**Background**
A student team at a technical university enters a yearly robot contest and needs a line-following robot that also runs the maze event. The team builds and tunes the machine itself, and logs its runs to compare control programs. One robot is built a year. It is a cheap product, paid for by the team, so cost matters.

**Goals**
- Follow a black line 15 mm wide on a white floor, and reach 2 m/s on the straights.
- Still see the line when it lies 50 mm to either side of the nose's centre.
- Turn about in one sweep in a maze passage 250 mm wide.
- Measure the distance to walls ahead and on both sides, from 50 to 200 mm beyond the robot's outline. The walls are 100 mm high.
- Run for 15 minutes on a charge, and be charged without being taken apart.
- Send readings by radio while running.
- Let worn tyres be changed at the trackside without tools.

**Constraints**
- At most 160 mm long, 160 mm wide and 70 mm high, ready to run.
- At most 250 g with its battery.
- Indoor use on flat, level panels, with steps of up to 0.5 mm at the joints.
- Touching a wall head-on at 0.4 m/s does no damage. A crash at full speed must not throw the battery out of its place.
- One push on the robot cuts all power. The organiser's remote stop, a pair of contacts, must be able to do the same.
- Two students assemble and repair it with hand tools.

**Design reasoning**

**What the course asks of the machine**

1. **Loads.** The planned mass is 190 g. A tally by groups comes nearer 210 g, so loads use 0.21 kg, or 2.1 N. I estimate the centre of mass 20 mm ahead of the axle and 16 mm high, to be checked on the finished robot.
   - Wall touch at 0.4 m/s: ½ × 0.21 × 0.4² = 17 mJ.
   - Full-speed crash, assuming a stop from 2.25 m/s (point 3) in 2 mm: 2.25²/(2 × 0.002) = 1,270 m/s². A 28 g battery then pushes with 35 N.

**Turning and speed**

2. **Two driven wheels, steered by their speed difference.** A steered front axle 74 mm ahead with 45° of lock turns about a point 74 mm from the centre line. Its outer flank then sweeps at least 2 × (74 + 71) = 290 mm, too much for a 250 mm passage. With two driven wheels the furthest point from the axle's middle is the bumper's front, at 100.4 mm, so the circle is 201 mm.

3. **45 mm tyres on 30:1 micro gearmotors.** At 6 V these turn at 1,000 rpm, so the free speed is π × 0.045 × 1,000/60 = 2.36 m/s. A 32 mm tyre would stop at 1.68 m/s.
   - I estimate drag at 0.25 N, which takes 0.25 × 0.0225/2 = 0.003 N·m a wheel. The motor gives 0.016 running and 0.064 at stall, so about 2.25 m/s remains.
   - Both motors at stall push 2 × 0.064/0.0225 = 5.7 N, more than the robot's weight. The tyres slip first, so grip limits the start.
   - The gearbox's own bushes carry the wheel. The hub is hollow and the gearbox reaches into it, so the tyre's middle lies only 3.5 mm outside the faceplate.

4. **Encoder in the hub.** A disc on the motor's rear shaft has no room: the terminals end 1.25 mm from the controller board. Twelve teeth on the hub, read by two sensors under the motor, give 48 counts a turn, or 2.9 mm of travel each.

**Boards that are also the frame**

5. **No separate chassis.** An aluminium plate of the same plan and 1.6 mm thickness would add 30 g and take the tally to about 240 g. The 1.6 mm FR4 power board therefore carries everything.
   - It is 64 mm wide at the nose and 80 mm at the motors.
   - Its underside is 4.3 mm above the floor.
   - Four turned 6061 spacers, 10 mm tall, carry the encoder boards and motors. Their 2.95 mm spigots in 3 mm holes align the wheels.
   - The controller plugs in above the battery. One pin is pulled from each header and its socket hole is plugged, so it fits one way only.

**Seeing the line and the walls**

6. **Twelve floor sensors on an arc.** At 10.16 mm pitch a 15 mm line always covers at least one. The outer two sit 55.9 mm from the centre.
   - A straight row of that width, 87 mm ahead, puts its outer corners 108 mm from the axle's middle. With the same 10 mm to the bumper it sweeps about 237 mm.
   - The arc of 84 mm radius is centred 3 mm ahead of the axle, so all sensors swing at nearly the same radius.
   - A 1.5 mm shim sets their faces 1.4 mm above the floor.

7. **Three infrared rangers, 4 to 30 cm.** One looks ahead and two look 70° to the sides. Each stands on a PA12 foot aimed by two pegs, and a wire brace ties the feet together.

**Touching the floor and the walls**

8. **A sliding nose.** A ball caster collects dust and needs a housing within the 7.4 mm under the sensor board. A PA12 skid has neither problem. Its 5° cone climbs steps of 0.6 mm. A second skid hangs 1.2 mm above the floor at the tail, for hard starts and for the finger on the switch.

9. **A sprung wire bumper.** A rigid bumper would pass each touch straight to the boards. A 1.3 mm spring steel wire gives an estimated 1.26 N/mm, so 17 mJ takes √(2 × 17/1.26) = 5.2 mm. The wire slides under the sensor board, and a wall reaches that board only after 6.9 mm.

10. **Battery in a tray.** A strap alone holds the pack lengthwise only by friction. The tray's end walls take the 35 N, and four 2 mm pegs pass it to the chassis at 35/12.6 = 2.8 MPa.

**Power, stop and leads**

11. **Two lithium cells, 7.4 V and 450 mAh.** Motors at rated torque take about 4.8 W and the electronics 2.2 W, so 7 W/7.4 V = 0.95 A.
    - The push switch is rated for 0.1 A and the motors peak at 3.2 A. The switch therefore works a transistor that cuts everything.
    - A screw terminal in the same loop holds a wire link, which the organiser's contacts replace.
    - Both battery plugs sit at the rear edge and go straight to a charger.
    - Each motor has a twisted pair. The ranger leads run through one sleeve over the controller. No lead crosses a moving joint.

**Making one**
- Circuit boards: FR4, etched, routed and soldered. All holes are made with the board, so it locates its neighbours at no extra cost.
- Brackets, rims, feet, clamps, skids and tray: PA12, printed. There is no tooling, and pegs and nut pockets come with the print.
- Hubs and spacers: 6061 aluminium, turned, for true bores and spigots.
- Tyres: silicone, moulded around a core.
- Bumper and brace: bent wire. Shim: laser-cut acetal.
- Bought: gearmotors, rangers, floor sensors, radio, battery, switch, connectors, screws.

**Assembly and service**
1. Solder the boards. Glue the hubs into the painted rims.
2. Fit the tail skid, the bumper under its clamps, the shim and the sensor board.
3. Stand the spacers, plug in the encoder boards, set the motors in their brackets and screw up from below.
4. Push on each wheel until the shaft meets the bore's floor, tighten the set screw, and stretch the tyre over it.
5. Fit the braced feet, nose skid and rangers.
6. Strap in the battery. Add radio, controller and leads, and plug in the battery last.

A tyre comes off by hand and uncovers the set screw. Replacing the battery means unplugging the controller.

**Check against the brief**
- 2 m/s: met on paper, 2.25 m/s. Holding the line at that speed is to be tested.
- Line seen at 50 mm: met, 55.9 mm.
- Turn in 250 mm: met, 201 mm.
- Walls at 50 to 200 mm: met. The front beam is 66 to 216 mm long and the side beams 92 to 252 mm, within the rangers' 40 to 300 mm.
- 15 minutes: 0.45/0.95 h = 28 minutes at rated torque. Hard driving is to be tested.
- Charging in place, radio, tyres without tools: met.
- Size: met, 142 × 139 × 59 mm of 160 × 160 × 70 mm. Mass: 190 g planned, about 210 g by tally, of 250 g allowed, to be weighed.
- 0.5 mm steps: met, 0.6 mm.
- Wall touch at 0.4 m/s: not shown. It takes 5.2 of 6.9 mm on an estimated stiffness, without the motors' push. The outermost floor sensors lie only about 5 mm behind the wire, so this is to be tested. Before that, the wire's travel beside them must be worked out with the motors pushing; if it reaches them, the wire must be stiffer or stand further out.
- Battery held in a crash: to be tested, once the tray's end wall and the strap are calculated too.
- One-push stop and remote stop: met.
- Hand tools: met for assembly and repair.
- Cost: not costed. The team needs a priced parts list before it orders.

**Weak spots I accept**
- The tail skid drags where the floor's slope changes by more than about 2°.
- The front ranger misreads walls less than 24 mm ahead of the bumper.
- Above about 1.2 g of acceleration the nose lifts until the tail skid lands.
- If the battery is plugged in with the switch on, the cell protector stays asleep until the switch is turned off and on.

design.py (build123d, millimetres) builds the pieces and their assembly, and ends with product, the parts list, where each made piece names the folder of its shop programs. Its other words: bodies: what moves as one, the first standing still; joins: how the copies of a body hold; joints: a tree, each at 0 in the pose drawn; rolls: how it runs on the floor; cables: drawn only; order: each copy with the way it comes from, and how far; show: about six seconds of the product at work; along: threaded on before the wire is fixed; in_place: wound, tied or threaded where it sits; yearly: how many are made in a year; spec: the ratings, loads, sizes and flows of such a product; drives: what moves each axis. Part 1 of 2:

FILE: design.py
"""A line follower and maze runner. The nose points to -y, the robot's left is +x."""
from math import cos, radians, sin, sqrt, tan

from build123d import *


# Wheels: z is the axle and points outward, x points to the set screw
TYRE_D, TYRE_W, SHOULDER_R, LIP_R = 45, 21, 5.5, 0.8
TRACK = 104
AXLE_Z = TYRE_D / 2
RIM_D, RIM_BORE, RIM_W = 31, 27, 19
TYRE_T, TYRE_GRIP = 2.5, 0.3  # the tyre is moulded so much smaller in radius than the rim that it is stretched over
SHELL_T, SLEEVE_END, GLUE_GAP = 1.2, -3.5, 0.1  # the rim is hollow, and glued on the hub by a sleeve
HUB_D, HUB_FACE, WEB_T = 26.7, 7, 1
CROWN_D, CROWN_BORE, CROWN_END = 23, 20.6, -9.5
TEETH, SLOT_W, SLOT_DEPTH = 12, 2.7, 6  # encoder crown
KEY_W, KEY_L, KEY_ROOT_D = 2.5, 1.5, 21.4  # lies in the root of one longer slot, beyond the sensors' sight
BOSS_D, BOSS_END, PILOT_D, PILOT_L = 9, -2, 2.9, 0.1  # the shaft's end stops on the floor of its blind bore
SET_SCREW_Z, SET_SCREW_L, KEY_HOLE_D = 1.5, 10, 3.4  # under the tyre; long enough for hub and rim to guide it
LEAD_IN = 0.3
KEYWAY_DEPTH = SLOT_DEPTH + KEY_L + LEAD_IN

# Micro metal gearmotor (N20): z is the shaft, the faceplate lies at z = 0
MOTOR_W, MOTOR_H, GEARBOX_L, CAN_L, END_CAP_L = 12, 10, 9, 15, 1.2
PLATE_T, MIDDLE_PLATE = 0.8, 5.2
SHAFT_D, SHAFT_FLAT, SHAFT_L = 3, 2.5, 9.3
TAG_GAP, TAG_L = 7, 1.5
MOTOR_X = 48.5
SEAT_Z = AXLE_Z - MOTOR_H / 2
SHAFT_END = MOTOR_X + SHAFT_L - TRACK / 2

# Motor bracket and encoder board: x runs outward, from the faceplate
BRACKET_L, BRACKET_W, BRACKET_H, BRACKET_PLAY = 18, 14.8, 11.3, 0.1
EAR_W, EAR_H, EAR_GAP, NUT_FLOOR, GROOVE_TOP = 8, 4, 18, 2.6, 9
EAR_X = EAR_W / 2 - BRACKET_L
POST_X = MOTOR_X + EAR_X
RIB_H, RIB_Z, RIB_PLAY = 0.8, 8.4, 0.2  # above the gears
PINCH = 0.3  # the ears stand so far off their seat until the screws draw the bracket down on the motor
BEAD_R, BEAD_SPOTS, BITE = 0.6, (-5.6, -16.5), 0.05  # beads centre the motor in its bracket, and grip it as the pockets grip their nuts
SPIGOT_D, SPIGOT_HOLE, SPIGOT_DOWN, SPIGOT_UP, SPACER_BORE = 2.95, 3, 1.4, 2.8, 2.1  # the spacers locate both boards and the bracket
ENCODER_L, ENCODER_PINS, ENCODER_PIN_X, ENCODER_TIP = 28, 4, -26, (7.5, 13)  # its tip is narrower, inside the crown
EYE_X, EYE_Y = -3.4, 2.9  # the sensors read the crown a tooth and a quarter apart, across 1.5 of air
TRIMMER_X, TRIMMER_Y, TRIMMER_HOLE = -22.2, 3.2, 3.5  # set from below, through the chassis

# Boards, and 2.54 mm headers with 0.64 square pins
BOARD_T, PITCH, PIN, PIN_HOLE, SOCKET_H, STRIP_H, PIN_GRIP, PIN_TAIL = 1.6, 2.54, 0.64, 1, 8.5, 2.5, 5, 2.6
CONTACT, PLUG_BITE = 0.6, 0.04  # a socket's springs close to less than the pin; a plug is wider than its shroud
M2_HOLE, M3_HOLE = 2.2, 3.2
PEG_D, PEG_HOLE, PEG_L = 2, 2.1, 1.4  # locate the printed pieces on the boards
LOW_SOCKET_H, LOW_STRIP_H, THROUGH_SOCKET_H, THROUGH_HOLE = 7.1, 1, 3.6, 1.2
SPACER_L, SPACER_D, SPACER_EDGE = 10, 5, 0.2
ENCODER_Z = SEAT_Z - BOARD_T
DECK_Z = ENCODER_Z - SPACER_L
CHASSIS_Z = DECK_Z - BOARD_T
CHASSIS_W, WING_W, WING_Y, WAIST_Y, CORNER_R = 64, 80, 13.5, 20.5, 2
CHASSIS_REAR, TAIL_W = 39, 68  # stands out behind the radio and the plugs
CONTROLLER_W, CONTROLLER_L, CONTROLLER_REAR, CONTROLLER_TOP = 43.5, 70, 21, 24
CONTROLLER_Z = CONTROLLER_TOP - BOARD_T
ROW_PINS, ROW_X, ROW_Y = 26, 7 * PITCH, -14
KEY_PIN = 13  # from the rear: pulled from each header and plugged in each socket, so the controller goes in one way only
SHIM_T, TAB_L, NOSE_SCREW_X, NOSE_PINS = 1.5, 10, 27, 10
NOSE_Z = DECK_Z + SHIM_T
NOSE_TOP = NOSE_Z + BOARD_T
NOSE_W, NOSE_REAR, NOSE_FRONT, TIP_R = 131, -59, -93.5, 7
TAB_Y = NOSE_REAR + TAB_L / 2

# Floor sensors (CNY70) and lamps
SENSORS, SENSOR_PITCH, SENSOR_FRONT, SENSOR_ARC_R = 12, 4 * PITCH, -87, 84
SENSOR_W, SENSOR_H, SENSOR_LEADS, SENSOR_HOLE = 7, 6, (2.8, 2.54), 0.8
SENSOR_SPOTS = [(x, SENSOR_FRONT + SENSOR_ARC_R - sqrt(SENSOR_ARC_R**2 - x**2))
                for x in ((k - (SENSORS - 1) / 2) * SENSOR_PITCH for k in range(SENSORS))]
LAMP_X, LAMP_Y = 31, -71.5

# Rangers (Sharp GP2Y0A41SK0F): the back lies at y = 0, the lenses look to -y, the plug points to -x
RANGER_L, RANGER_W, RANGER_BACK, RANGER_DEPTH, LENS_W = 29.5, 13, 6.3, 13.5, 8.4
EMITTER_L, RECEIVER_L = 8, 17
LUG_GAP, LUG_D, LUG_T = 37, 7.5, 1.5
TONGUE_W, TONGUE_Y, TONGUE_T, TONGUE_END = 10, 3.3, 1.2, 11
PH_PITCH, PH_W, PH_H, PH_MOUTH, PH_PROUD, PH_GRIP = 2, 7.9, 4.8, 12.4, 2, 5  # JST PH
PH_Y = -TONGUE_Y - TONGUE_T - PH_H / 2
RANGER_Z, FRONT_RANGER_Y, SIDE_RANGER_X, SIDE_RANGER_Y, SIDE_ANGLE = 36.5, -71, 22, -66, 70
RANGERS = [Location((0, FRONT_RANGER_Y, 0)),
           Location((SIDE_RANGER_X, SIDE_RANGER_Y, 0), SIDE_ANGLE),
           Location((-SIDE_RANGER_X, SIDE_RANGER_Y, 0), -SIDE_ANGLE)]
FOOT_W, FOOT_L, FOOT_T, FOOT_LIFT, FOOT_SCREW_Y, FOOT_PEGS = 10, 13, 4.3, 2.8, 8.5, (3.3, 11.3)  # its toe stands over the chip
UPRIGHT_T, UPRIGHT_H, LUG_NUT_Y, GUSSET_T = 4, 13, 2, 1.4
CRADLE_T, CRADLE_H, CHEEK_T, CHEEK_L, CRADLE_PLAY = 2, 8, 1.2, 3, 0.05  # the cheeks keep the ranger from turning on its screw
LUG_Z = RANGER_Z - LUG_GAP / 2
FOOT_SPOTS = [tuple((place * Pos(0, FOOT_SCREW_Y)).position)[:2] for place in RANGERS]

# Skids
SKID_Y, SKID_D, SKID_ANGLE, SKID_TIP_R, SOLE_H, SOLE_EDGE_R = -74, 17.5, 5, 20, 2.2, 1  # a flat cone that rides up joints of 0.6
STEM_W, HEEL_W, HEEL_L, HEEL_H, HEEL_PLAY, SKID_FLANGE = 4, 10, 7, 4.4, 0.2, 1.6  # the heel lies against the chassis
TAIL_SKID_Y, TAIL_SKID_D, TAIL_GAP, TAIL_FLANGE, TAIL_EDGE_R = 33, 10, 1.2, 1.2, 1.5  # lands before the floor sensors are 4.5 high

# Bumper, its clamps, and the brace
WIRE_D, WIRE_BEND_R = 1.3, 2.6
BUMPER_X, BUMPER_CORNER_Y, BUMPER_FLANK_Y, FLANK_R, FLANK_ANGLE = 70.5, -24.5, -48, 39, 46
RETURN_ANGLE, TAIL_ANGLE, TAIL_X, TAIL_Y = 7, 14, 38, -10
HOOK_X = 30  # each end turns inward under its clamp
CLAMP_L, CLAMP_W, CLAMP_H, GROOVE_PLAY = 11.5, 12, 5.5, 0.1
CLAMP_SCREWS, CLAMP_PEGS = (34, 3.2), (30.3, 4)
TAPPING_D, TAPPING_L, TAPPING_HOLE, TAPPING_PILOT = 2.2, 6.5, 2.4, 1.7
BRACE_D, BRACE_Y, BRACE_Z, BRACE_END = 1.2, 1.5, 3.8, 4

# Supply, radio and plugs
BATTERY_W, BATTERY_L, BATTERY_H, BATTERY_Y = 30, 55, 10, -19
TRAY_FLOOR, TRAY_SIDE, TRAY_END, TRAY_PLAY, TRAY_CORNER, TRAY_KERB = 0.8, 1, 2, 0.2, 9, 3
TRAY_PEGS, LEAD_NOTCH, LEAD_NOTCH_X = (20, 48), (10, 6), -8.5
BATTERY_Z = DECK_Z + TRAY_FLOOR
LEAD_Z = BATTERY_Z + 0.75 * BATTERY_H
BATTERY_BOW, BALANCE_BOW = 8.5, 5  # the pack's leads bow aside, with the slack that lets their plugs be pulled
BATTERY_PLUG_AT, BALANCE_PLUG_AT = (-12.5, 35.5), (-26.5, 35.5)  # at the rear edge, for a finger
XT_PITCH, XT_W, XT_DEPTH, XT_H, XT_WALL, XT_GRIP, XT_TOP, XT_CUP, XT_HOLE = 5, 10.2, 5.2, 10.7, 0.55, 6.5, 16.5, 2, 1.8  # XT30
STRAP_W, STRAP_T, STRAP_SLOT = 10, 0.8, (1.6, 11)
TERMINAL_X, TERMINAL_Y, TERMINAL_PITCH, TERMINAL_DEPTH = -25.3, -14.5, 5.08, 7.5
SWITCH_AT, SWITCH_W, SWITCH_H, SWITCH_PINS = (-24.5, 27.5), 8.5, 8.5, (2.5, 5.4)
CAP_TOP, CAP_H = 16, 6  # latched on, with 1.5 left for the 1 that releases it
RADIO_AT, RADIO_L, RADIO_W, RADIO_PINS = (28.5, 29.3), 37, 15.5, 4  # HC-06
MOTOR_PLUG_X, MOTOR_PLUG_Y, KK_BASE, KK_TOP = 28.5, 18.5, 3.2, 16  # Molex KK 254
XH_PITCH, XH_W, XH_DEPTH, XH_H, XH_WALL, XH_TOP = 2.5, 9.9, 5.8, 7, 0.8, 9.8  # JST XH
LEAD_SPOTS = [(-11, 17), (4.5, 17), (-11, 8)]  # front, left and right ranger
SLEEVE_AT, SLEEVE_TURN, SLEEVE_L, SLEEVE_T = (-7.5, -18.5, 36), -12, 14, 0.8
SLEEVE_FRONT, SLEEVE_REAR = 1.4, 2.6  # pitch of the three leads at each end
CORE_D, CORE_PITCH, BATTERY_CORE_D, BALANCE_CORE_D, LINK_D = 1.2, 1.3, 1.5, 1, 0.8

ON_BASE = (Align.CENTER, Align.CENTER, Align.MIN)
HANGING = (Align.CENTER, Align.CENTER, Align.MAX)


def pin_row(count):
    return GridLocations(0, PITCH, 1, count)


def both_sides(x, y):
    return [(x, y), (-x, y)]


def fore_and_aft(x, y):
    return [(x, y), (x, -y)]


def peg():
    """Hangs from z = 0."""
    with BuildPart() as pin:
        Cylinder(PEG_D / 2, PEG_L, align=HANGING)
        chamfer(pin.edges().sort_by(Axis.Z)[0], LEAD_IN)
    return pin.part


# ---------------------------------------------------------------- wheel

def make_hub():
    with BuildPart() as hub:
        with Locations((0, 0, CROWN_END)):
            Cylinder(CROWN_D / 2, HUB_FACE - CROWN_END, align=ON_BASE)
        with Locations((0, 0, HUB_FACE)):  # the flange stops the rim
            Cylinder(HUB_D / 2, WEB_T, align=HANGING)
        rings = hub.edges().filter_by(GeomType.CIRCLE).group_by(Axis.Z)
        chamfer(rings[0] + rings[-1], LEAD_IN)
        with Locations((0, 0, CROWN_END)):
            Cylinder(CROWN_BORE / 2, HUB_FACE - WEB_T - CROWN_END, align=ON_BASE, mode=Mode.SUBTRACT)
        with Locations((0, 0, BOSS_END)):
            Cylinder(BOSS_D / 2, HUB_FACE - BOSS_END, align=ON_BASE)
        with Locations(Plane.XY.offset(BOSS_END).reverse()):
            CounterSinkHole(SHAFT_D / 2, SHAFT_D / 2 + LEAD_IN, SHAFT_END - PILOT_L - BOSS_END, counter_sink_angle=90)
        with Locations((0, 0, SHAFT_END)):
            Cylinder(PILOT_D / 2, PILOT_L, align=HANGING, mode=Mode.SUBTRACT)
        with BuildSketch(Plane.XY.offset(CROWN_END)):
            with PolarLocations(CROWN_BORE / 2, TEETH):
                Rectangle(2 * (CROWN_D - CROWN_BORE), SLOT_W)
        extrude(amount=SLOT_DEPTH, mode=Mode.SUBTRACT)
        with Locations((-CROWN_BORE / 2, 0, CROWN_END)):  # keyway
            Box(2 * (CROWN_D - CROWN_BORE), SLOT_W, KEYWAY_DEPTH, align=ON_BASE, mode=Mode.SUBTRACT)
        with BuildSketch(Plane.YZ):  # M3 set screw
            with Locations((0, SET_SCREW_Z)):
                Circle(3 / 2)
        extrude(amount=BOSS_D / 2, both=True, mode=Mode.SUBTRACT)
        with BuildSketch(Plane.YZ.offset(BOSS_D)):
            with Locations((0, SET_SCREW_Z)):
                Circle(KEY_HOLE_D / 2)
        extrude(amount=HUB_D / 2, mode=Mode.SUBTRACT)
    return hub.part


def tread_section(under, bore, tighter=0):
    """All that lies deeper than under below the tyre's outside, down to the bore."""
    with BuildSketch() as section:
        with Locations((bore / 2, 0)):
            Rectangle((TYRE_D - bore) / 2 - under - tighter, TYRE_W - 2 * under, align=(Align.MIN, Align.CENTER))
        fillet(section.vertices().group_by(Axis.X)[-1], SHOULDER_R - under)
    return section.sketch


def make_rim():
    seat_r, shoulder = CROWN_D / 2 + GLUE_GAP, HUB_FACE - WEB_T
    with BuildPart() as rim:
        with BuildSketch(Plane.XZ) as section:
            add(tread_section(TYRE_T, RIM_BORE))
            with Locations((RIM_BORE / 2, 0)):
                Rectangle((RIM_D - RIM_BORE) / 2, RIM_W, align=(Align.MIN, Align.CENTER))
            add(tread_section(TYRE_T + SHELL_T, RIM_BORE), mode=Mode.SUBTRACT)
            with Locations((RIM_BORE / 2, shoulder - SHELL_T)):
                Rectangle(SHELL_T, RIM_W / 2 - shoulder, align=Align.MIN)
            with Locations((seat_r, shoulder)):
                Rectangle(RIM_BORE / 2 - seat_r, SHELL_T, align=(Align.MIN, Align.MAX))
                Rectangle(SHELL_T, shoulder - SLEEVE_END, align=(Align.MIN, Align.MAX))
            mouths = [(RIM_BORE / 2, RIM_W / 2), (RIM_BORE / 2, -RIM_W / 2), (seat_r, shoulder)]
            chamfer([section.vertices().sort_by_distance((*mouth, 0))[0] for mouth in mouths], 2 * LEAD_IN)
        revolve(axis=Axis.Z)
        with Locations((-KEY_ROOT_D / 2, 0, SLEEVE_END)):
            Box(seat_r + SHELL_T / 2 - KEY_ROOT_D / 2, KEY_W, KEY_L, align=(Align.MAX, Align.CENTER, Align.MIN))
        with BuildSketch(Plane.YZ):
            with Locations((0, SET_SCREW_Z)):
                Circle(KEY_HOLE_D / 2)
        extrude(amount=TYRE_D / 2, mode=Mode.SUBTRACT)
    return rim.part


def make_tyre():
    """A soft shell, stretched over the rim once the set screw is tight; its lips keep it there."""
    with BuildPart() as tyre:
        with BuildSketch(Plane.XZ) as section:
            add(tread_section(0, RIM_D))
            fillet(section.vertices().group_by(Axis.X)[0], LIP_R)
            add(tread_section(TYRE_T, RIM_BORE, TYRE_GRIP), mode=Mode.SUBTRACT)
        revolve(axis=Axis.Z)
    return tyre.part


# ---------------------------------------------------------------- drive

def make_motor_bracket():
    room_w, nut_af = MOTOR_W + 2 * BRACKET_PLAY, 4 - BITE
    with BuildPart() as bracket:
        with Locations((0, 0, PINCH)):
            Box(BRACKET_L, BRACKET_W, BRACKET_H - PINCH, align=(Align.MAX, Align.CENTER, Align.MIN))
        fillet(bracket.edges().filter_by(Axis.X).group_by(Axis.Z)[-1], 0.6)
        with BuildSketch(Plane.XY.offset(PINCH)):
            with Locations((EAR_X, 0)):
                SlotCenterToCenter(EAR_GAP, EAR_W, rotation=90)
        extrude(amount=EAR_H - PINCH)
        Box(BRACKET_L, room_w, MOTOR_H, align=(Align.MAX, Align.CENTER, Align.MIN), mode=Mode.SUBTRACT)
        with BuildSketch(Plane.XY.offset(RIB_Z)):  # ribs between the gearbox's plates take the wheel's thrust
            with Locations((-(PLATE_T + MIDDLE_PLATE) / 2, 0)), GridLocations(0, room_w - RIB_H, 1, 2):
                Rectangle(MIDDLE_PLATE - PLATE_T - 2 * RIB_PLAY, RIB_H)
        extrude(amount=MOTOR_H - RIB_Z)
        chamfer([e for e in bracket.edges().filter_by(Axis.X).group_by(Axis.Z)[0]
                 if abs(abs(e.center().Y) - room_w / 2) < 0.01], LEAD_IN)
        with Locations([(x, 0, MOTOR_H) for x in BEAD_SPOTS]), GridLocations(0, MOTOR_W + 2 * (BEAD_R - BITE), 1, 2):
            Cylinder(BEAD_R, MOTOR_H - 2, align=HANGING)
        with BuildSketch(Plane.XY.offset(NUT_FLOOR)):  # pockets for M2 nuts
            with Locations((EAR_X, 0)), GridLocations(0, EAR_GAP, 1, 2):
                RegularPolygon(nut_af / 2, 6, major_radius=False)
        extrude(amount=GROOVE_TOP - NUT_FLOOR, mode=Mode.SUBTRACT)
        with Locations((EAR_X, 0, NUT_FLOOR)), GridLocations(0, EAR_GAP, 1, 2):
            Hole(M2_HOLE / 2, NUT_FLOOR)
        with Locations(Plane((EAR_X, 0, PINCH), (1, 0, 0), (0, 0, -1))), GridLocations(0, EAR_GAP, 1, 2):  # seats of the spigots
            CounterSinkHole((SPIGOT_D + BRACKET_PLAY) / 2, SPIGOT_D / 2 + LEAD_IN, SPIGOT_UP - BOARD_T, counter_sink_angle=90)
    return bracket.part


def make_spacer():
    with BuildPart() as spacer:
        Cylinder(SPACER_D / 2, SPACER_L, align=ON_BASE)
        with Locations((0, 0, -SPIGOT_DOWN)):
            Cylinder(SPIGOT_D / 2, SPIGOT_DOWN + SPACER_L + SPIGOT_UP, align=ON_BASE)
        rings = spacer.edges().filter_by(GeomType.CIRCLE)
        chamfer(rings.group_by(SortBy.RADIUS)[-1] + rings.group_by(Axis.Z)[0] + rings.group_by(Axis.Z)[-1], SPACER_EDGE)
        Hole(SPACER_BORE / 2)
    return spacer.part


def make_gearbox():
    posts, post_d, bush_d, bush_h = [(3.7, 3), (-3.7, -3)], 2.2, 3.9, 0.6
    arbors = [(-2.9, 1.8), (2.9, -1.8)]
    gears = [(0, 1.7, 2.8, 1.1), (0, 5, 0.7, 3.1), (1, 4.6, 0.7, 4.1), (1, 1.9, 2.6, 2.2), (0, 5, 0.7, 6.3), (1, 5, 0.7, 7.2)]
    with BuildPart() as box:
        for depth in (0, MIDDLE_PLATE, GEARBOX_L - PLATE_T):
            with BuildSketch(Plane.XY.offset(-depth)):
                RectangleRounded(MOTOR_W, MOTOR_H, 0.6)
            extrude(amount=-PLATE_T)
        with Locations(posts):
            Cylinder(post_d / 2, GEARBOX_L, align=HANGING)
        with Locations(arbors):
            Cylinder(0.5, GEARBOX_L, align=HANGING)
        for arbor, d, width, depth in gears:  # wheels and pinions without their teeth
            with Locations((*arbors[arbor], -depth)):
                Cylinder(d / 2, width, align=HANGING)
        Cylinder(bush_d / 2, bush_h, align=ON_BASE)
        with Locations((0, 0, bush_h)):
            Cylinder(SHAFT_D / 2 + 0.02, bush_h + PLATE_T, align=HANGING, mode=Mode.SUBTRACT)
        with GridLocations(9, 0, 2, 1):  # M1.6
            Cylinder(0.8, PLATE_T, align=HANGING, mode=Mode.SUBTRACT)
        with BuildSketch():  # sunk cross heads of the posts' screws
            with Locations(posts):
                Circle(1.3)
                Circle(1.15, mode=Mode.SUBTRACT)
                for turn in (0, 90):
                    Rectangle(1.5, 0.4, rotation=turn)
        extrude(amount=-PLATE_T / 2, mode=Mode.SUBTRACT)
    return box.part


def make_motor_shaft():
    gear_d, gear_w, flat_from = 4.8, 1.2, 1
    with BuildPart() as shaft:
        with Locations((0, 0, -PLATE_T - 0.1)):
            Cylinder(SHAFT_D / 2 - 0.01, SHAFT_L + PLATE_T + 0.1, align=ON_BASE)
            Cylinder(gear_d / 2, gear_w, align=HANGING)
        chamfer(shaft.edges().sort_by(Axis.Z)[-1], 0.2)
        with Locations((SHAFT_FLAT - SHAFT_D / 2, 0, flat_from)):
            Box(SHAFT_D, SHAFT_D, SHAFT_L, align=(Align.MIN, Align.CENTER, Align.MIN), mode=Mode.SUBTRACT)
    return shaft.part


def can_outline():
    with BuildSketch() as outline:
        Circle(MOTOR_W / 2)
        Rectangle(MOTOR_W, MOTOR_H, mode=Mode.INTERSECT)
    return outline.sketch


def make_motor_can():
    dent_l, dent_w, dent_gap, dent_depth = 5, 1, 4.5, 0.3
    with BuildPart() as can:
        extrude(Plane.XY.offset(-GEARBOX_L) * can_outline(), END_CAP_L - CAN_L)
        for flat in (MOTOR_H / 2, dent_depth - MOTOR_H / 2):  # pressed dents hold the magnets
            with BuildSketch(Plane.XZ.offset(flat)):
                with Locations((0, (END_CAP_L - CAN_L) / 2 - GEARBOX_L)), GridLocations(dent_gap, 0, 2, 1):
                    SlotOverall(dent_l, dent_w, rotation=90)
            extrude(amount=-dent_depth, mode=Mode.SUBTRACT)
    return can.part


def make_motor_cap():
    boss_d, boss_h = 5, 1.2
    with BuildPart() as cap:
        extrude(Plane.XY.offset(-GEARBOX_L - CAN_L) * can_outline(), END_CAP_L)
        with Locations((0, 0, -GEARBOX_L - CAN_L)):
            Cylinder(boss_d / 2, boss_h, align=HANGING)
            with GridLocations(TAG_GAP, 0, 2, 1):
                Box(0.3, 1.5, TAG_L, align=HANGING)
            with GridLocations(MOTOR_W, 0, 2, 1):  # notches for the can's tabs
                Box(1.6, 2, END_CAP_L / 2, align=ON_BASE, mode=Mode.SUBTRACT)
    return cap.part


# ---------------------------------------------------------------- boards

def make_chassis_board():
    half = [(CHASSIS_W / 2, NOSE_REAR), (CHASSIS_W / 2, -WAIST_Y), (WING_W / 2, -WING_Y), (WING_W / 2, WING_Y),
            (TAIL_W / 2, WAIST_Y), (TAIL_W / 2, CHASSIS_REAR)]
    with BuildPart() as board:
        with BuildSketch() as plan:
            Polygon(*half, *[(-x, y) for x, y in reversed(half)], align=None)
            fillet(plan.vertices(), CORNER_R)
            with Locations(both_sides((BATTERY_W + STRAP_T) / 2, BATTERY_Y)):
                RectangleRounded(*STRAP_SLOT, 0.5, mode=Mode.SUBTRACT)
            for (x, y), d in (((POST_X, EAR_GAP / 2), SPIGOT_HOLE), (CLAMP_SCREWS, TAPPING_HOLE), (CLAMP_PEGS, PEG_HOLE),
                              ((MOTOR_X + TRIMMER_X, TRIMMER_Y), TRIMMER_HOLE)):
                with GridLocations(2 * x, 2 * y, 2, 2):
                    Circle(d / 2, mode=Mode.SUBTRACT)
            with Locations((0, BATTERY_Y)), GridLocations(*TRAY_PEGS, 2, 2):
                Circle(PEG_HOLE / 2, mode=Mode.SUBTRACT)
            with Locations((0, TAIL_SKID_Y)):
                Circle(M2_HOLE / 2, mode=Mode.SUBTRACT)
            with Locations(BATTERY_PLUG_AT), GridLocations(XT_PITCH, 0, 2, 1):
                Circle(XT_HOLE / 2, mode=Mode.SUBTRACT)
            with Locations(both_sides(NOSE_SCREW_X, TAB_Y)):
                Circle(M3_HOLE / 2, mode=Mode.SUBTRACT)
            for spots, count in ((both_sides(ROW_X, ROW_Y), ROW_PINS), ([RADIO_AT], RADIO_PINS),
                                 (both_sides(MOTOR_X + ENCODER_PIN_X, 0), ENCODER_PINS)):
                with Locations(spots), pin_row(count):
                    Circle(PIN_HOLE / 2, mode=Mode.SUBTRACT)
            for spots, grid in (([(0, TAB_Y)], (PITCH, 0, NOSE_PINS, 1)), ([SWITCH_AT], (*SWITCH_PINS, 3, 2)),
                                (both_sides(MOTOR_PLUG_X, MOTOR_PLUG_Y), (PITCH, 0, 2, 1)), ([BALANCE_PLUG_AT], (XH_PITCH, 0, 3, 1))):
                with Locations(spots), GridLocations(*grid):
                    Circle(PIN_HOLE / 2, mode=Mode.SUBTRACT)
        extrude(amount=BOARD_T)
    return board.part


def make_controller_board():
    with BuildPart() as board:
        with BuildSketch():
            with Locations((0, CONTROLLER_REAR - CONTROLLER_L / 2)):
                RectangleRounded(CONTROLLER_W, CONTROLLER_L, 1)
            with Locations(both_sides(ROW_X, ROW_Y) + both_sides(ROW_X + PITCH, ROW_Y)), pin_row(ROW_PINS):
                Circle(PIN_HOLE / 2, mode=Mode.SUBTRACT)
            with Locations(LEAD_SPOTS), GridLocations(XH_PITCH, 0, 3, 1):
                Circle(PIN_HOLE / 2, mode=Mode.SUBTRACT)
        extrude(amount=BOARD_T)
    return board.part


def make_sensor_board():
    tip = Vector(NOSE_W / 2 - TIP_R, NOSE_REAR - TIP_R)
    rise = tip.Y - NOSE_FRONT
    front_r = (tip.X**2 + rise**2 - TIP_R**2) / (2 * (rise - TIP_R))
    blend = tip + (tip - Vector(0, NOSE_FRONT + front_r)).normalized() * TIP_R
    with BuildPart() as board:
        with BuildSketch() as plan:
            with BuildLine():
                ThreePointArc((-blend.X, blend.Y), (0, NOSE_FRONT), blend)
                for side in (1, -1):
                    ThreePointArc((side * blend.X, blend.Y), (side * NOSE_W / 2, tip.Y), (side * tip.X, NOSE_REAR))
                Line((-tip.X, NOSE_REAR), (tip.X, NOSE_REAR))
            make_face()
            with Locations((0, TAB_Y)):
                Rectangle(CHASSIS_W, TAB_L)
            fillet([v for v in plan.vertices() if abs(abs(v.X) - CHASSIS_W / 2) < 0.01], CORNER_R)
            with Locations(both_sides(NOSE_SCREW_X, TAB_Y)):
                Circle(M3_HOLE / 2, mode=Mode.SUBTRACT)
            with Locations(FOOT_SPOTS):
                Circle(M2_HOLE / 2, mode=Mode.SUBTRACT)
            with Locations(RANGERS), Locations(both_sides(*FOOT_PEGS)):
                Circle(PEG_HOLE / 2, mode=Mode.SUBTRACT)
            with Locations((0, TAB_Y)), GridLocations(PITCH, 0, NOSE_PINS, 1):
                Circle(THROUGH_HOLE / 2, mode=Mode.SUBTRACT)
            with Locations(SENSOR_SPOTS), GridLocations(*SENSOR_LEADS, 2, 2):
                Circle(SENSOR_HOLE / 2, mode=Mode.SUBTRACT)
        extrude(amount=BOARD_T)
    return board.part


def make_encoder_board():
    with BuildPart() as board:
        with BuildSketch() as plan:
            tip_l, tip_w = ENCODER_TIP
            half = [(0, tip_w / 2), (1.5 - tip_l, tip_w / 2), (-tip_l, BRACKET_W / 2), (-ENCODER_L, BRACKET_W / 2)]
            Polygon(*half, *[(x, -y) for x, y in reversed(half)], align=None)
            with Locations((EAR_X, 0)):
                SlotCenterToCenter(EAR_GAP, EAR_W, rotation=90)
            fillet([v for v in plan.vertices() if abs(v.Y) < BRACKET_W / 2 + 0.01], 1)
            with Locations((EAR_X, 0)), GridLocations(0, EAR_GAP, 1, 2):
                Circle(SPIGOT_HOLE / 2, mode=Mode.SUBTRACT)
            with Locations((ENCODER_PIN_X, 0)), pin_row(ENCODER_PINS):
                Circle(PIN_HOLE / 2, mode=Mode.SUBTRACT)
        extrude(amount=BOARD_T)
    return board.part


def make_nose_shim():
    """Lifts the crescent clear of the bumper and of the header's strip."""
    with BuildPart() as shim:
        with BuildSketch():
            RectangleRounded(CHASSIS_W, TAB_L, CORNER_R)
            SlotCenterToCenter(NOSE_PINS * PITCH, M3_HOLE, mode=Mode.SUBTRACT)
            with Locations(both_sides(NOSE_SCREW_X, 0)):
                Circle(M3_HOLE / 2, mode=Mode.SUBTRACT)
        extrude(amount=SHIM_T)
    return shim.part


# ---------------------------------------------------------------- nose

def bumper_path():
    flank = radians(FLANK_ANGLE)
    blend = Vector(BUMPER_X - FLANK_R * (1 - cos(flank)), BUMPER_FLANK_Y - FLANK_R * sin(flank))
    front_y = blend.Y - blend.X / cos(flank) * (1 - sin(flank))
    corner, crook = Vector(BUMPER_X, BUMPER_CORNER_Y), Vector(TAIL_X, TAIL_Y)
    knee = Axis(corner, Vector(-1, 0).rotate(Axis.Z, -RETURN_ANGLE)).intersect(Axis(crook, Vector(0, 1).rotate(Axis.Z, TAIL_ANGLE)))
    with BuildLine() as path:
        side = FilletPolyline((BUMPER_X, BUMPER_FLANK_Y), corner, knee, crook, (TAIL_X, 0), (HOOK_X, 0), radius=WIRE_BEND_R)
        TangentArc(side @ 0, blend, tangent=(0, -1))
        mirror(about=Plane.YZ)
        ThreePointArc((-blend.X, blend.Y), (0, front_y), blend)
    return path.wire()


def brace_path():
    front, side = ((place * Pos(0, BRACE_Y)).x_axis for place in RANGERS[:2])
    corner, end = front.intersect(side), side.position + side.direction * BRACE_END
    with BuildLine() as path:
        FilletPolyline((-end.X, end.Y), (-corner.X, corner.Y), corner, end, radius=WIRE_BEND_R)
    return path.wire()


def bent_wire(path, d):
    with BuildPart() as wire:
        with BuildSketch(Plane(path @ 0, z_dir=path % 0)):
            Circle(d / 2)
        sweep(path=path)
    return wire.part


def make_bumper():
    """Springs back until the crescent, or the floor, takes the blow."""
    return bent_wire(bumper_path(), WIRE_D)


def make_bumper_clamp():
    """Its groove locks the bumper's bent end in every direction; it branches both ways to serve either side."""
    groove_w = WIRE_D + GROOVE_PLAY
    with BuildPart() as clamp:
        with BuildSketch():
            with Locations((WING_W / 2, 0)):
                RectangleRounded(CLAMP_L, CLAMP_W, 1, align=(Align.MAX, Align.CENTER))
        extrude(amount=CLAMP_H)
        with BuildSketch() as groove:
            with Locations((TAIL_X, 0)):
                Rectangle(groove_w, 2 * CLAMP_W)
                Rectangle(TAIL_X - HOOK_X + GROOVE_PLAY, groove_w, align=(Align.MAX, Align.CENTER))
            fillet(groove.vertices().sort_by_distance((TAIL_X, 0, 0))[:2], WIRE_BEND_R - groove_w / 2)
        extrude(amount=WIRE_D - BITE, mode=Mode.SUBTRACT)
        with Locations(fore_and_aft(*CLAMP_PEGS)):
            add(peg())
        with Locations(fore_and_aft(*CLAMP_SCREWS)):
            Hole(TAPPING_PILOT / 2)
    return clamp.part


def make_ranger_brace():
    """Ties the three feet together."""
    return bent_wire(brace_path(), BRACE_D)


def make_ranger_foot():
    """Two pegs set its aim, a screw holds it down; the ranger's back lies at y = 0."""
    groove_w, room_w, lug_z = BRACE_D + 2 * CRADLE_PLAY, RANGER_W + 2 * CRADLE_PLAY, LUG_Z - NOSE_TOP
    with BuildPart() as foot:
        with BuildSketch(Plane.YZ):
            Polygon((0, FOOT_LIFT), (UPRIGHT_T, FOOT_LIFT), (UPRIGHT_T, 0), (FOOT_L, 0), (FOOT_L, FOOT_T),
                    (UPRIGHT_T + 2, FOOT_T), (UPRIGHT_T, FOOT_T + 1.5), (UPRIGHT_T, UPRIGHT_H), (CRADLE_T, UPRIGHT_H + CRADLE_H / 2),
                    (0, UPRIGHT_H + CRADLE_H / 2), align=None)
            SlotCenterPoint((BRACE_Y, BRACE_Z / 2), (BRACE_Y, BRACE_Z), groove_w, mode=Mode.SUBTRACT)  # groove for the brace
        extrude(amount=FOOT_W / 2, both=True)
        fillet(foot.edges().filter_by(Axis.Z).group_by(Axis.Y)[-1], CORNER_R)
        with BuildSketch(Plane.YZ.offset(FOOT_W / 2), Plane.YZ.offset(GUSSET_T - FOOT_W / 2)):
            Polygon((UPRIGHT_T, FOOT_T), (FOOT_L - CORNER_R, FOOT_T), (UPRIGHT_T, UPRIGHT_H), align=None)
        extrude(amount=-GUSSET_T)
        with BuildSketch(Pos(0, BRACE_Y - groove_w / 2)):  # the groove widens at both ends, for the brace's bends
            Polygon((FOOT_W / 5, 0), (FOOT_W / 2, 0), (FOOT_W / 2, FOOT_W / 2), (FOOT_W / 5, groove_w), align=None)
            mirror(about=Plane.YZ)
        extrude(amount=BRACE_Z + groove_w / 2, mode=Mode.SUBTRACT)
        with BuildSketch(Plane.XY.offset(UPRIGHT_H)) as cradle:
            with Locations((0, -CHEEK_L)):
                Rectangle(room_w + 2 * CHEEK_T, CHEEK_L + CRADLE_T, align=(Align.CENTER, Align.MIN))
                Rectangle(room_w, CHEEK_L, align=(Align.CENTER, Align.MIN), mode=Mode.SUBTRACT)
            chamfer(cradle.vertices().group_by(Axis.Y)[0].sort_by(Axis.X)[1:3], LEAD_IN)
        extrude(amount=CRADLE_H)
        with Locations(both_sides(*FOOT_PEGS)):
            add(peg())
        with Locations((0, FOOT_SCREW_Y)):
            Hole(M2_HOLE / 2)
        with Locations(Plane.XZ), Locations((0, lug_z)):
            Hole(M3_HOLE / 2)
        with BuildSketch(Plane.XZ.offset(-LUG_NUT_Y)):  # pocket for the M3 nut
            with Locations((0, lug_z)):
                RegularPolygon(5.5 / 2 + CRADLE_PLAY, 6, major_radius=False)
        extrude(amount=LUG_NUT_Y - UPRIGHT_T, mode=Mode.SUBTRACT)
    return foot.part


def make_skid():
    """Hangs on the middle foot's screw; its origin is the point that touches the floor."""
    slope, screw_y, heel_y = radians(SKID_ANGLE), FOOT_SPOTS[0][1] - SKID_Y, NOSE_REAR - HEEL_PLAY - SKID_Y
    blend = (SKID_TIP_R * sin(slope), SKID_TIP_R * (1 - cos(slope)))
    edge = (SKID_D / 2, blend[1] + (SKID_D / 2 - blend[0]) * tan(slope))
    with BuildPart() as skid:
        with BuildSketch(Plane.XZ) as section:
            with BuildLine():
                RadiusArc((0, 0), blend, -SKID_TIP_R)
                Polyline(blend, edge, (SKID_D / 2, SOLE_H), (0, SOLE_H), (0, 0))
            make_face()
            fillet(section.vertices().sort_by_distance((*edge, 0))[0], SOLE_EDGE_R)
        revolve(axis=Axis.Z)
        with BuildSketch(Plane.XY.offset(NOSE_Z)):
            SlotCenterToCenter(SKID_D / 2, STEM_W, rotation=90)
        extrude(amount=SOLE_H - NOSE_Z)
        with BuildSketch(Plane.XY.offset(NOSE_Z)):
            Rectangle(STEM_W, heel_y, align=(Align.CENTER, Align.MIN))
            with Locations((0, heel_y)):
                RectangleRounded(HEEL_W, HEEL_L, 1, align=(Align.CENTER, Align.MAX))
        extrude(amount=-HEEL_H)
        with Locations((0, screw_y)):
            Hole(M2_HOLE / 2)
        with BuildSketch(Plane.XY.offset(NOSE_Z - SKID_FLANGE)):  # pocket for the M2 nut
            with Locations((0, screw_y)):
                RegularPolygon((4 - BITE) / 2, 6, major_radius=False)
        extrude(amount=SKID_FLANGE - HEEL_H, mode=Mode.SUBTRACT)
    return skid.part


def make_tail_skid():
    """Takes a hard start and the push on the main switch; its origin lies on the chassis."""
    with BuildPart() as skid:
        Cylinder(TAIL_SKID_D / 2, CHASSIS_Z - TAIL_GAP, align=HANGING)
        fillet(skid.edges().sort_by(Axis.Z)[0], TAIL_EDGE_R)
        with Locations(Plane.XY.offset(TAIL_GAP - CHASSIS_Z).reverse()):
            CounterBoreHole(M2_HOLE / 2, M2_HOLE, CHASSIS_Z - TAIL_GAP - TAIL_FLANGE)
    return skid.part


def make_floor_sensor():
    with BuildPart() as sensor:
        Box(SENSOR_W, SENSOR_W, SENSOR_H, align=HANGING)
        with Locations((0, 0, -SENSOR_H)), GridLocations(SENSOR_LEADS[0], 0, 2, 1):  # emitter and receiver
            Cylinder(1.2, 0.6, align=ON_BASE, mode=Mode.SUBTRACT)
        with GridLocations(*SENSOR_LEADS, 2, 2):
            Box(0.45, 0.45, PIN_TAIL, align=ON_BASE)
    return sensor.part


def make_ranger_case():
    waist, hood, lens_r, rib, seam = 2, 2.5, 3, 0.8, 0.4
    emitter_z, receiver_z = (RANGER_L - EMITTER_L) / 2, (RECEIVER_L - RANGER_L) / 2
    with BuildPart() as case:
        with BuildSketch(Plane.XZ):
            SlotCenterToCenter(LUG_GAP, LUG_D, rotation=90)
            with GridLocations(0, LUG_GAP, 1, 2):
                Circle(M3_HOLE / 2, mode=Mode.SUBTRACT)
        extrude(amount=LUG_T)
        with BuildSketch(Plane.XZ):
            Rectangle(RANGER_W, RANGER_L)
            with Locations((-LENS_W / 2, 0)):
                Rectangle(RANGER_W, TONGUE_W, align=(Align.MAX, Align.CENTER), mode=Mode.SUBTRACT)
        extrude(amount=RANGER_BACK)
        with BuildSketch(Plane.XZ):
            Rectangle(LENS_W, RANGER_L)
        extrude(amount=RANGER_DEPTH - waist)
        with BuildSketch(Plane.XZ):
            for z, length in ((emitter_z, EMITTER_L), (receiver_z, RECEIVER_L)):
                with Locations((0, z)):
                    Rectangle(LENS_W, length)
        extrude(amount=RANGER_DEPTH)
        with BuildSketch(Plane.XZ.offset(RANGER_DEPTH)):
            with Locations((0, emitter_z)):
                Circle(lens_r + 0.3)
            with Locations((0, receiver_z)):
                Rectangle(LENS_W - 1.6, RECEIVER_L - 1.6)
        extrude(amount=-hood, mode=Mode.SUBTRACT)
        with Locations([(0, hood + 2 - RANGER_DEPTH, z) for z in (emitter_z, -emitter_z + 1)]):
            Sphere(lens_r + 0.6)
        with BuildSketch(Plane.XZ.offset(RANGER_DEPTH - waist)):  # dimple between the hoods
            with Locations((1.5, (RECEIVER_L - EMITTER_L) / 2)):
                Circle(1.5)
        extrude(amount=-0.8, mode=Mode.SUBTRACT)
        with BuildSketch(Plane.XZ.offset(RANGER_BACK)):  # ribs beside the receiver's hood
            with Locations((0, (-RANGER_L - TONGUE_W) / 4)), GridLocations(LENS_W + rib, 0, 2, 1):
                Rectangle(rib, (RANGER_L - TONGUE_W) / 2)
        extrude(amount=2 * rib)
        with BuildSketch(Plane.XZ.offset(RANGER_DEPTH - hood - seam)):  # seam round the hoods
            Rectangle(LENS_W, RANGER_L)
            Rectangle(LENS_W - seam, RANGER_L - seam, mode=Mode.SUBTRACT)
        extrude(amount=-seam, mode=Mode.SUBTRACT)
        with Locations((0, -RANGER_BACK, 0)), Locations((0, 0, RANGER_L / 2), (0, 0, -RANGER_L / 2)):  # catches of the lens plate
            Box(4, 3, 1.2, mode=Mode.SUBTRACT)
    return case.part


def make_ranger_board():
    with BuildPart() as tongue:
        with Locations((-LENS_W / 2, -TONGUE_Y, 0)):
            Box(TONGUE_END - LENS_W / 2, TONGUE_T, TONGUE_W, align=(Align.MAX, Align.MAX, Align.CENTER))
        with Locations(Plane.XZ.offset(TONGUE_Y)), Locations((-RANGER_W / 2, 0)), GridLocations(0, PH_PITCH, 1, 3):  # the socket's solder joints
            Cone(0.3, 0.8, 1.2, align=HANGING)
    return tongue.part


def make_ranger_socket():
    with BuildPart() as socket:
        with Locations((-PH_MOUTH, PH_Y, 0)):
            Box(PH_MOUTH - LENS_W / 2, PH_H, PH_W, align=(Align.MIN, Align.CENTER, Align.CENTER))
            Box(PH_GRIP, PH_H - 1.2, PH_W - 1.6, align=(Align.MIN, Align.CENTER, Align.CENTER), mode=Mode.SUBTRACT)
            Box(PH_GRIP, PH_H / 2, PH_PITCH, align=(Align.MIN, Align.MAX, Align.CENTER), mode=Mode.SUBTRACT)  # keyway
        with Locations((-PH_MOUTH + PH_GRIP / 2, PH_Y, 0)), Locations((0, 0, PH_W / 2), (0, 0, -PH_W / 2)):  # windows of the catches
            Box(2, 1.2, 0.8, mode=Mode.SUBTRACT)
    return socket.part


def make_ranger_plug():
    with BuildPart() as plug:
        with Locations((-PH_MOUTH, PH_Y, 0)):
            Box(PH_GRIP, PH_H - 1.2, PH_W - 1.6 + PLUG_BITE, align=(Align.MIN, Align.CENTER, Align.CENTER))
            Box(PH_GRIP - 1, PH_H / 2, PH_PITCH - 0.4, align=(Align.MIN, Align.MAX, Align.CENTER))  # key
            Box(PH_PROUD, PH_H - 0.4, PH_W, align=(Align.MAX, Align.CENTER, Align.CENTER))
    return plug.part


# ---------------------------------------------------------------- connectors and supply

def live_pins(count, key):
    """The places of a row's pins, less the one whose number is key."""
    return Locations([(0, ((count + 1) / 2 - number) * PITCH) for number in range(1, count + 1) if number != key])


def pin_socket(count, height, key=None):
    with BuildPart() as socket:
        Box(PITCH, count * PITCH, height, align=ON_BASE)
        with pin_row(count):
            Box(PIN, PIN, PIN_TAIL, align=HANGING)
        with Locations((0, 0, height)), live_pins(count, key):
            Box(CONTACT, PIN, PIN_GRIP + 0.5, align=HANGING, mode=Mode.SUBTRACT)
    return socket.part


def pin_header(count, height, below=PIN_GRIP, above=PIN_TAIL, key=None):
    with BuildPart() as header:
        Box(PITCH, count * PITCH, height, align=ON_BASE)
        with Locations((0, 0, -below)), live_pins(count, key):
            Box(PIN, PIN, below + height + above, align=ON_BASE)
    return header.part


def make_controller_socket():
    return pin_socket(ROW_PINS, SOCKET_H, KEY_PIN)


def make_controller_header():
    return pin_header(ROW_PINS, CONTROLLER_Z - DECK_Z - SOCKET_H, key=KEY_PIN)


def make_low_socket():
    return pin_socket(ENCODER_PINS, LOW_SOCKET_H)


def make_encoder_header():
    return pin_header(ENCODER_PINS, STRIP_H)


def make_nose_header():
    return pin_header(NOSE_PINS, LOW_STRIP_H, PIN_TAIL, PIN_GRIP)


def make_nose_socket():
    """Bottom entry: the pins come up through the crescent."""
    with BuildPart() as socket:
        Box(PITCH, NOSE_PINS * PITCH, THROUGH_SOCKET_H, align=ON_BASE)
        with Locations([((-1)**k * PITCH / 2, (k - (NOSE_PINS - 1) / 2) * PITCH) for k in range(NOSE_PINS)]):  # solder tails
            Box(PITCH, PIN, 0.2, align=ON_BASE)
        with pin_row(NOSE_PINS):
            Box(CONTACT, PIN, THROUGH_SOCKET_H, align=ON_BASE, mode=Mode.SUBTRACT)
    return socket.part


def make_radio_module():
    with BuildPart() as radio:
        add(pin_header(RADIO_PINS, STRIP_H))
        with Locations((2, 0, STRIP_H)):
            Box(RADIO_L, RADIO_W, BOARD_T, align=(Align.MAX, Align.CENTER, Align.MIN))
        with Locations((-22, 0, STRIP_H + BOARD_T), (-14.5, 0, STRIP_H + BOARD_T)):  # radio chip and flash
            Box(6, 7, 1, align=ON_BASE)
    return radio.part


def make_lead_socket():
    """JST XH: the keyways face +y, so circuit 1 lies at -x. It carries the plus of a ranger's lead, or of the pack's balance lead."""
    with BuildPart() as socket:
        Box(XH_W, XH_DEPTH, XH_H, align=ON_BASE)
        with GridLocations(XH_PITCH, 0, 3, 1):
            Box(PIN, PIN, PIN_TAIL, align=HANGING)
        with BuildSketch(Plane.XY.offset(2)):
            Rectangle(XH_W - 2 * XH_WALL, XH_DEPTH - 2 * XH_WALL)
            with GridLocations(2 * XH_PITCH, 0, 2, 1):  # keyways
                Rectangle(1.2, XH_DEPTH, align=(Align.CENTER, Align.MIN))
        extrude(amount=XH_H, mode=Mode.SUBTRACT)
    return socket.part


def make_lead_plug():
    with BuildPart() as plug:
        with BuildSketch(Plane.XY.offset(2)):
            Rectangle(XH_W - 2 * XH_WALL + PLUG_BITE, XH_DEPTH - 2 * XH_WALL)
            with GridLocations(2 * XH_PITCH, 0, 2, 1):  # keys
                Rectangle(0.9, XH_DEPTH / 2, align=(Align.CENTER, Align.MIN))
        extrude(amount=XH_TOP - 2)
        with Locations((0, 0, XH_TOP)):
            Box(XH_W, XH_DEPTH - 2 * XH_WALL, 1, align=HANGING)
    return plug.part


def make_motor_header():
    with BuildPart() as header:
        Box(2 * PITCH, 5.8, KK_BASE, align=ON_BASE)
        with Locations((0, 2.9, 0)):  # locking wall
            Box(2 * PITCH, 0.8, 11, align=(Align.CENTER, Align.MAX, Align.MIN))
        with Locations((0, 0, -PIN_TAIL)), GridLocations(PITCH, 0, 2, 1):
            Box(PIN, PIN, PIN_TAIL + KK_BASE + 7, align=ON_BASE)
    return header.part


def make_motor_plug():
    with BuildPart() as plug:
        with Locations((0, 2.1, KK_BASE)):
            Box(2 * PITCH + 0.6, 4.8, KK_TOP - KK_BASE, align=(Align.CENTER, Align.MAX, Align.MIN))
        with Locations((0, 0, KK_BASE)), GridLocations(PITCH, 0, 2, 1):
            Box(CONTACT, PIN, 7.5, align=ON_BASE, mode=Mode.SUBTRACT)
    return plug.part


def make_main_switch():
    with BuildPart() as switch:
        Box(SWITCH_W, SWITCH_W, SWITCH_H, align=ON_BASE)
        Box(3, 2, CAP_TOP - 2, align=ON_BASE)
        with GridLocations(*SWITCH_PINS, 3, 2):
            Box(PIN, PIN / 2, PIN_TAIL, align=HANGING)
    return switch.part


def make_switch_cap():
    with BuildPart() as cap:
        with Locations((0, 0, CAP_TOP)):
            Box(SWITCH_W, SWITCH_W, CAP_H, align=HANGING)
        fillet(cap.edges().filter_by(Axis.Z) + cap.edges().group_by(Axis.Z)[-1], 1)
        Box(3 - PLUG_BITE, 2, CAP_TOP - 2, align=ON_BASE, mode=Mode.SUBTRACT)
    return cap.part


def make_battery():
    with BuildPart() as pack:
        Box(BATTERY_W, BATTERY_L, BATTERY_H, align=ON_BASE)
        fillet(pack.edges().filter_by(Axis.Y), 1.5)
    return pack.part


def make_battery_tray():
    """Its end walls take the pack's whole face in a crash, and its pegs lead the blow into the chassis."""
    room_w, room_l, height = BATTERY_W + 2 * TRAY_PLAY, BATTERY_L + 2 * TRAY_PLAY, TRAY_FLOOR + BATTERY_H
    with BuildPart() as tray:
        Box(room_w + 2 * TRAY_SIDE, room_l + 2 * TRAY_END, height, align=ON_BASE)
        with Locations((0, 0, TRAY_FLOOR)):
            Box(room_w, room_l, BATTERY_H, align=ON_BASE, mode=Mode.SUBTRACT)
        chamfer([e for e in tray.edges().group_by(Axis.Z)[-1] if abs(e.center().X) < 0.01 and abs(e.center().Y) < room_l / 2 + 0.01], 1)
        with BuildSketch(Plane.YZ.offset(-room_w)):
            with Locations((0, height)):
                Trapezoid(room_l - TRAY_CORNER / 2, height - TRAY_KERB, 45, rotation=180, align=(Align.CENTER, Align.MIN))
        extrude(amount=2 * room_w, mode=Mode.SUBTRACT)
        with Locations(both_sides(BATTERY_W / 2 + STRAP_SLOT[0] / 2, 0)):
            Box(2 * STRAP_SLOT[0], STRAP_SLOT[1], height, align=ON_BASE, mode=Mode.SUBTRACT)
        with Locations((LEAD_NOTCH_X, room_l / 2, height)):
            Box(LEAD_NOTCH[0], 2 * TRAY_END, LEAD_NOTCH[1], align=HANGING, mode=Mode.SUBTRACT)
        with GridLocations(*TRAY_PEGS, 2, 2):
            add(peg())
    return tray.part


def make_battery_strap():
    inside = BATTERY_H + TRAY_FLOOR + BOARD_T
    with BuildPart() as strap:
        with BuildSketch(Plane.XZ):
            with Locations((0, BATTERY_H - inside / 2)):
                RectangleRounded(BATTERY_W + 2 * STRAP_T, inside + 2 * STRAP_T, 0.8 + STRAP_T)
                RectangleRounded(BATTERY_W, inside, 0.8, mode=Mode.SUBTRACT)
        extrude(amount=STRAP_W / 2, both=True)
    return strap.part

def xt30_outline(wall=0):
    """The two cut corners at the minus end key it."""
    with BuildSketch() as outline:
        Rectangle(XT_W - 2 * wall, XT_DEPTH - 2 * wall)
        chamfer(outline.vertices().group_by(Axis.X)[-1], 1.5 - wall / 2)
    return outline.sketch


def make_battery_socket():
    with BuildPart() as socket:
        extrude(xt30_outline(), XT_H)
        extrude(Plane.XY.offset(XT_H) * xt30_outline(XT_WALL), -XT_GRIP, mode=Mode.SUBTRACT)
        with GridLocations(XT_PITCH, 0, 2, 1):
            Cylinder(1, XT_H - 1, align=ON_BASE)
            Cylinder(0.75, PIN_TAIL, align=HANGING)
    return socket.part


def make_battery_plug():
    with BuildPart() as plug:
        extrude(Plane.XY.offset(XT_H) * xt30_outline(), XT_TOP - XT_H)
        extrude(Plane.XY.offset(XT_H) * xt30_outline(XT_WALL + 0.05), 0.2 - XT_GRIP)
        with GridLocations(XT_PITCH, 0, 2, 1):
            Cylinder(1 - PLUG_BITE / 2, XT_H, align=ON_BASE, mode=Mode.SUBTRACT)
        with Locations((0, 0, XT_TOP)), GridLocations(XT_PITCH, 0, 2, 1):  # sleeved solder cups
            Cylinder(1.4, XT_CUP, align=ON_BASE)
    return plug.part


def make_lead_sleeve():
    with BuildPart() as sleeve:
        for wall, mode in ((SLEEVE_T, Mode.ADD), (0, Mode.SUBTRACT)):
            for y, pitch in ((-SLEEVE_L / 2, SLEEVE_FRONT), (SLEEVE_L / 2, SLEEVE_REAR)):
                with BuildSketch(Plane.XZ.offset(-y)):
                    RectangleRounded(2 * (pitch + wall) + CORE_D, 2 * (CORE_PITCH + wall) + CORE_D, CORE_D / 2 + wall)
            loft(mode=mode)
    return sleeve.part


# ---------------------------------------------------------------- fasteners

def pan_screw(d, length, head_d, head_h):
    """ISO 7045"""
    with BuildPart() as screw:
        Cylinder(head_d / 2, head_h, align=ON_BASE)
        fillet(screw.edges().sort_by(Axis.Z)[-1], head_h / 2)
        Cylinder(d / 2, length, align=HANGING)
        chamfer(screw.edges().sort_by(Axis.Z)[0], d / 10)
        with BuildSketch(Plane.XY.offset(head_h)):
            for turn in (0, 90):
                Rectangle(d, d / 4, rotation=turn)
        extrude(amount=-head_h / 2, mode=Mode.SUBTRACT)
    return screw.part


def make_clamp_screw():
    """ST2.2 pan head, for plastics"""
    with BuildPart() as screw:
        add(pan_screw(TAPPING_D, TAPPING_L - 1.5, 4.2, 1.83))
        with Locations((0, 0, -TAPPING_L)):
            Cone(0.2, TAPPING_D / 2, 1.76, align=ON_BASE)
    return screw.part


def lock_nut(d, across, height, collar_h):
    """ISO 10511"""
    with BuildPart() as nut:
        with BuildSketch():
            RegularPolygon(across / 2, 6, major_radius=False)
            Circle(d / 2, mode=Mode.SUBTRACT)
        extrude(amount=height)
        with BuildSketch(Plane.XY.offset(height)):
            Circle(0.95 * across / 2)
            Circle(d / 2, mode=Mode.SUBTRACT)
        extrude(amount=collar_h)
        chamfer(nut.edges().group_by(Axis.Z)[-1].sort_by(SortBy.RADIUS)[-1], 0.3)
    return nut.part


def make_set_screw():
    """ISO 4026 M3"""
    with BuildPart() as screw:
        Cylinder(3 / 2, SET_SCREW_L, align=HANGING)
        chamfer(screw.edges().sort_by(Axis.Z)[0], 0.35)
        with BuildSketch():
            RegularPolygon(1.5 / 2, 6, major_radius=False)
        extrude(amount=-1.5, mode=Mode.SUBTRACT)
    return screw.part


# ---------------------------------------------------------------- places

SIDES = (1, -1)  # left, right
WHEELS = [Plane((s * TRACK / 2, 0, AXLE_Z), (0, 1, 0), (s, 0, 0)).location for s in SIDES]
MOTORS = [Plane((s * MOTOR_X, 0, AXLE_Z), (0, 1, 0), (s, 0, 0)).location for s in SIDES]
SEATS = [Location((s * MOTOR_X, 0, 0), 90 - 90 * s) for s in SIDES]
CLAMPS = [Location((0, 0, DECK_Z), 90 - 90 * s) for s in SIDES]
FRONT_POSTS = both_sides(POST_X, -EAR_GAP / 2)
REAR_POSTS = both_sides(POST_X, EAR_GAP / 2)
SLEEVE = Location(SLEEVE_AT, SLEEVE_TURN)
UPWARD = Rot(180, 0, 0)


# ---------------------------------------------------------------- leads

def core(points, start, end, finish, d=CORE_D):
    """One insulated core through the points, leaving and arriving along start and end."""
    ways = [start, *((c - b).normalized() + (b - a).normalized() for a, b, c in zip(points, points[1:], points[2:])), end]
    return {"d": d, "finish": finish,
            "through": [["frame", list(p), list(Vector(w).normalized())] for p, w in zip(points, ways)]}


def ranger_lead(number, lane, ahead, behind):
    """Signal, ground and 5 V: from the ranger's plug, through a lane of the sleeve, down into the controller's plug."""
    up, place = Vector(0, 0, 1), RANGERS[number]
    mouth = (place * Pos(-PH_MOUTH - PH_PROUD, PH_Y, RANGER_Z)).position
    stations = [(mouth, up * PH_PITCH), *((Vector(p), up * CORE_PITCH) for p in ahead),
                ((SLEEVE * Pos(lane * SLEEVE_FRONT, -SLEEVE_L / 2)).position, up * CORE_PITCH),
                ((SLEEVE * Pos(lane * SLEEVE_REAR, SLEEVE_L / 2)).position, up * CORE_PITCH),
                *((Vector(p), Vector(spread)) for p, spread in behind),
                (Vector(*LEAD_SPOTS[number], CONTROLLER_TOP + XH_TOP), Vector(XH_PITCH, 0, 0))]
    return [core([p + spread * k for p, spread in stations], -place.x_axis.direction, -up, finish)
            for k, finish in ((1, "white plastic"), (0, "black plastic"), (-1, "red plastic"))]


def motor_lead(side):
    """A twisted pair from the motor's tags, over in a loop, into its plug."""
    tag_x = MOTOR_X - GEARBOX_L - CAN_L - TAG_L / 2
    loop = [((23.5, 3.5, 29.5), (0.1, 1, -0.6)), ((24, 8, 34), (0.7, 0.1, -0.2)), ((25, 14.5, 38.5), (0.1, -0.2, 0.7)),
            ((26, 19.5, 36), (-0.7, 0.2, 0.1)), ((27.5, 20, 29), (-0.7, -0.3, 0))]
    stations = [((tag_x, 0, AXLE_Z + 0.75), (0, TAG_GAP / 2, 0)), *loop,
                ((MOTOR_PLUG_X, MOTOR_PLUG_Y, DECK_Z + KK_TOP), (-PITCH / 2, 0, 0))]
    return [core([Vector(side * (p[0] + k * s[0]), p[1] + k * s[1], p[2] + k * s[2]) for p, s in stations],
                 (0, 0.3 - 0.3 * k, 1), (0, 0, -1), finish) for k, finish in ((1, "white plastic"), (-1, "black plastic"))]


def battery_lead(pole, finish):
    """From the pack's rear end, in a slack bow out under the controller and over the radio, to the side of its solder cup."""
    x, y = BATTERY_PLUG_AT[0] - pole * XT_PITCH / 2, BATTERY_PLUG_AT[1]
    start, cup_z = LEAD_NOTCH_X + 2.6 - pole * 0.9, DECK_Z + XT_TOP + XT_CUP / 2
    bow = start + BATTERY_BOW
    points = [(start, BATTERY_Y + BATTERY_L / 2, LEAD_Z), ((start + bow) / 2 - 1, 15.5 + pole / 2, 16.5), (bow, 23, 20),
              (bow - 2.5, 30 - pole, 22.5), (x + 1, y - 1, cup_z)]
    return core([Vector(p) for p in points], (0, 1, 0), (-1, 1, 0), finish, BATTERY_CORE_D)


def balance_lead(tap, finish):
    """From the pack's rear end, in a slack bow under the controller, on edge between switch and battery plug, and down into its own plug."""
    start, (x, y), top = LEAD_NOTCH_X - 2.6 + tap * 1.1, BALANCE_PLUG_AT, DECK_Z + XH_TOP
    level, bow = top + 4.6 - tap * 1.1, start + BALANCE_BOW
    points = [(start, BATTERY_Y + BATTERY_L / 2, LEAD_Z), (bow - 1.5, 15, 15.5 - tap * 0.4), (bow - 1, 21.5, level - 1),
              (-14, 28, level - 0.5), (-19, 32.4, level), (x + tap * XH_PITCH + 1.5, y - 0.5, level - 0.8), (x + tap * XH_PITCH, y, top)]
    return core([Vector(p) for p in points], (0, 1, 0), (0, 0, -1), finish, BALANCE_CORE_D)


def stop_link():
    """Closes the stop loop at the terminal, where a contest's remote stop is wired in instead."""
    mouth, r = Vector(TERMINAL_X, TERMINAL_Y + TERMINAL_DEPTH / 2, DECK_Z + 4), TERMINAL_PITCH / 2
    return core([mouth + (-r, 0, 0), mouth + (0, r + 0.5, 0), mouth + (r, 0, 0)], (0, 1, 0), (0, -1, 0), "red plastic", LINK_D)


if __name__ == "__main__":
    hub, rim, tyre, set_screw = make_hub(), make_rim(), make_tyre(), make_set_screw()
    gearbox, can, end_cap, shaft = make_gearbox(), make_motor_can(), make_motor_cap(), make_motor_shaft()
    bracket, encoder = make_motor_bracket(), make_encoder_board()
    spacer, clamp, clamp_screw = make_spacer(), make_bumper_clamp(), make_clamp_screw()
    case, tongue, ranger_socket, ranger_plug = make_ranger_case(), make_ranger_board(), make_ranger_socket(), make_ranger_plug()
    foot, floor_sensor = make_ranger_foot(), make_floor_sensor()
    row_socket, row_header = make_controller_socket(), make_controller_header()
    low_socket, encoder_header = make_low_socket(), make_encoder_header()
    lead_socket, lead_plug = make_lead_socket(), make_lead_plug()
    motor_header, motor_plug = make_motor_header(), make_motor_plug()
    m2x6, m2x10, m2x20 = (pan_screw(2, length, 4, 1.6) for length in (6, 10, 20))
    m3x8, m3x10 = (pan_screw(3, length, 5.6, 2.4) for length in (8, 10))
    m2_nut, m3_nut = lock_nut(2, 4, 1.6, 0.6), lock_nut(3, 5.5, 2.4, 1.6)
    rows, nose_screws = both_sides(ROW_X, ROW_Y), both_sides(NOSE_SCREW_X, TAB_Y)
    motor_plugs, foot_top = both_sides(MOTOR_PLUG_X, MOTOR_PLUG_Y), NOSE_TOP + FOOT_T
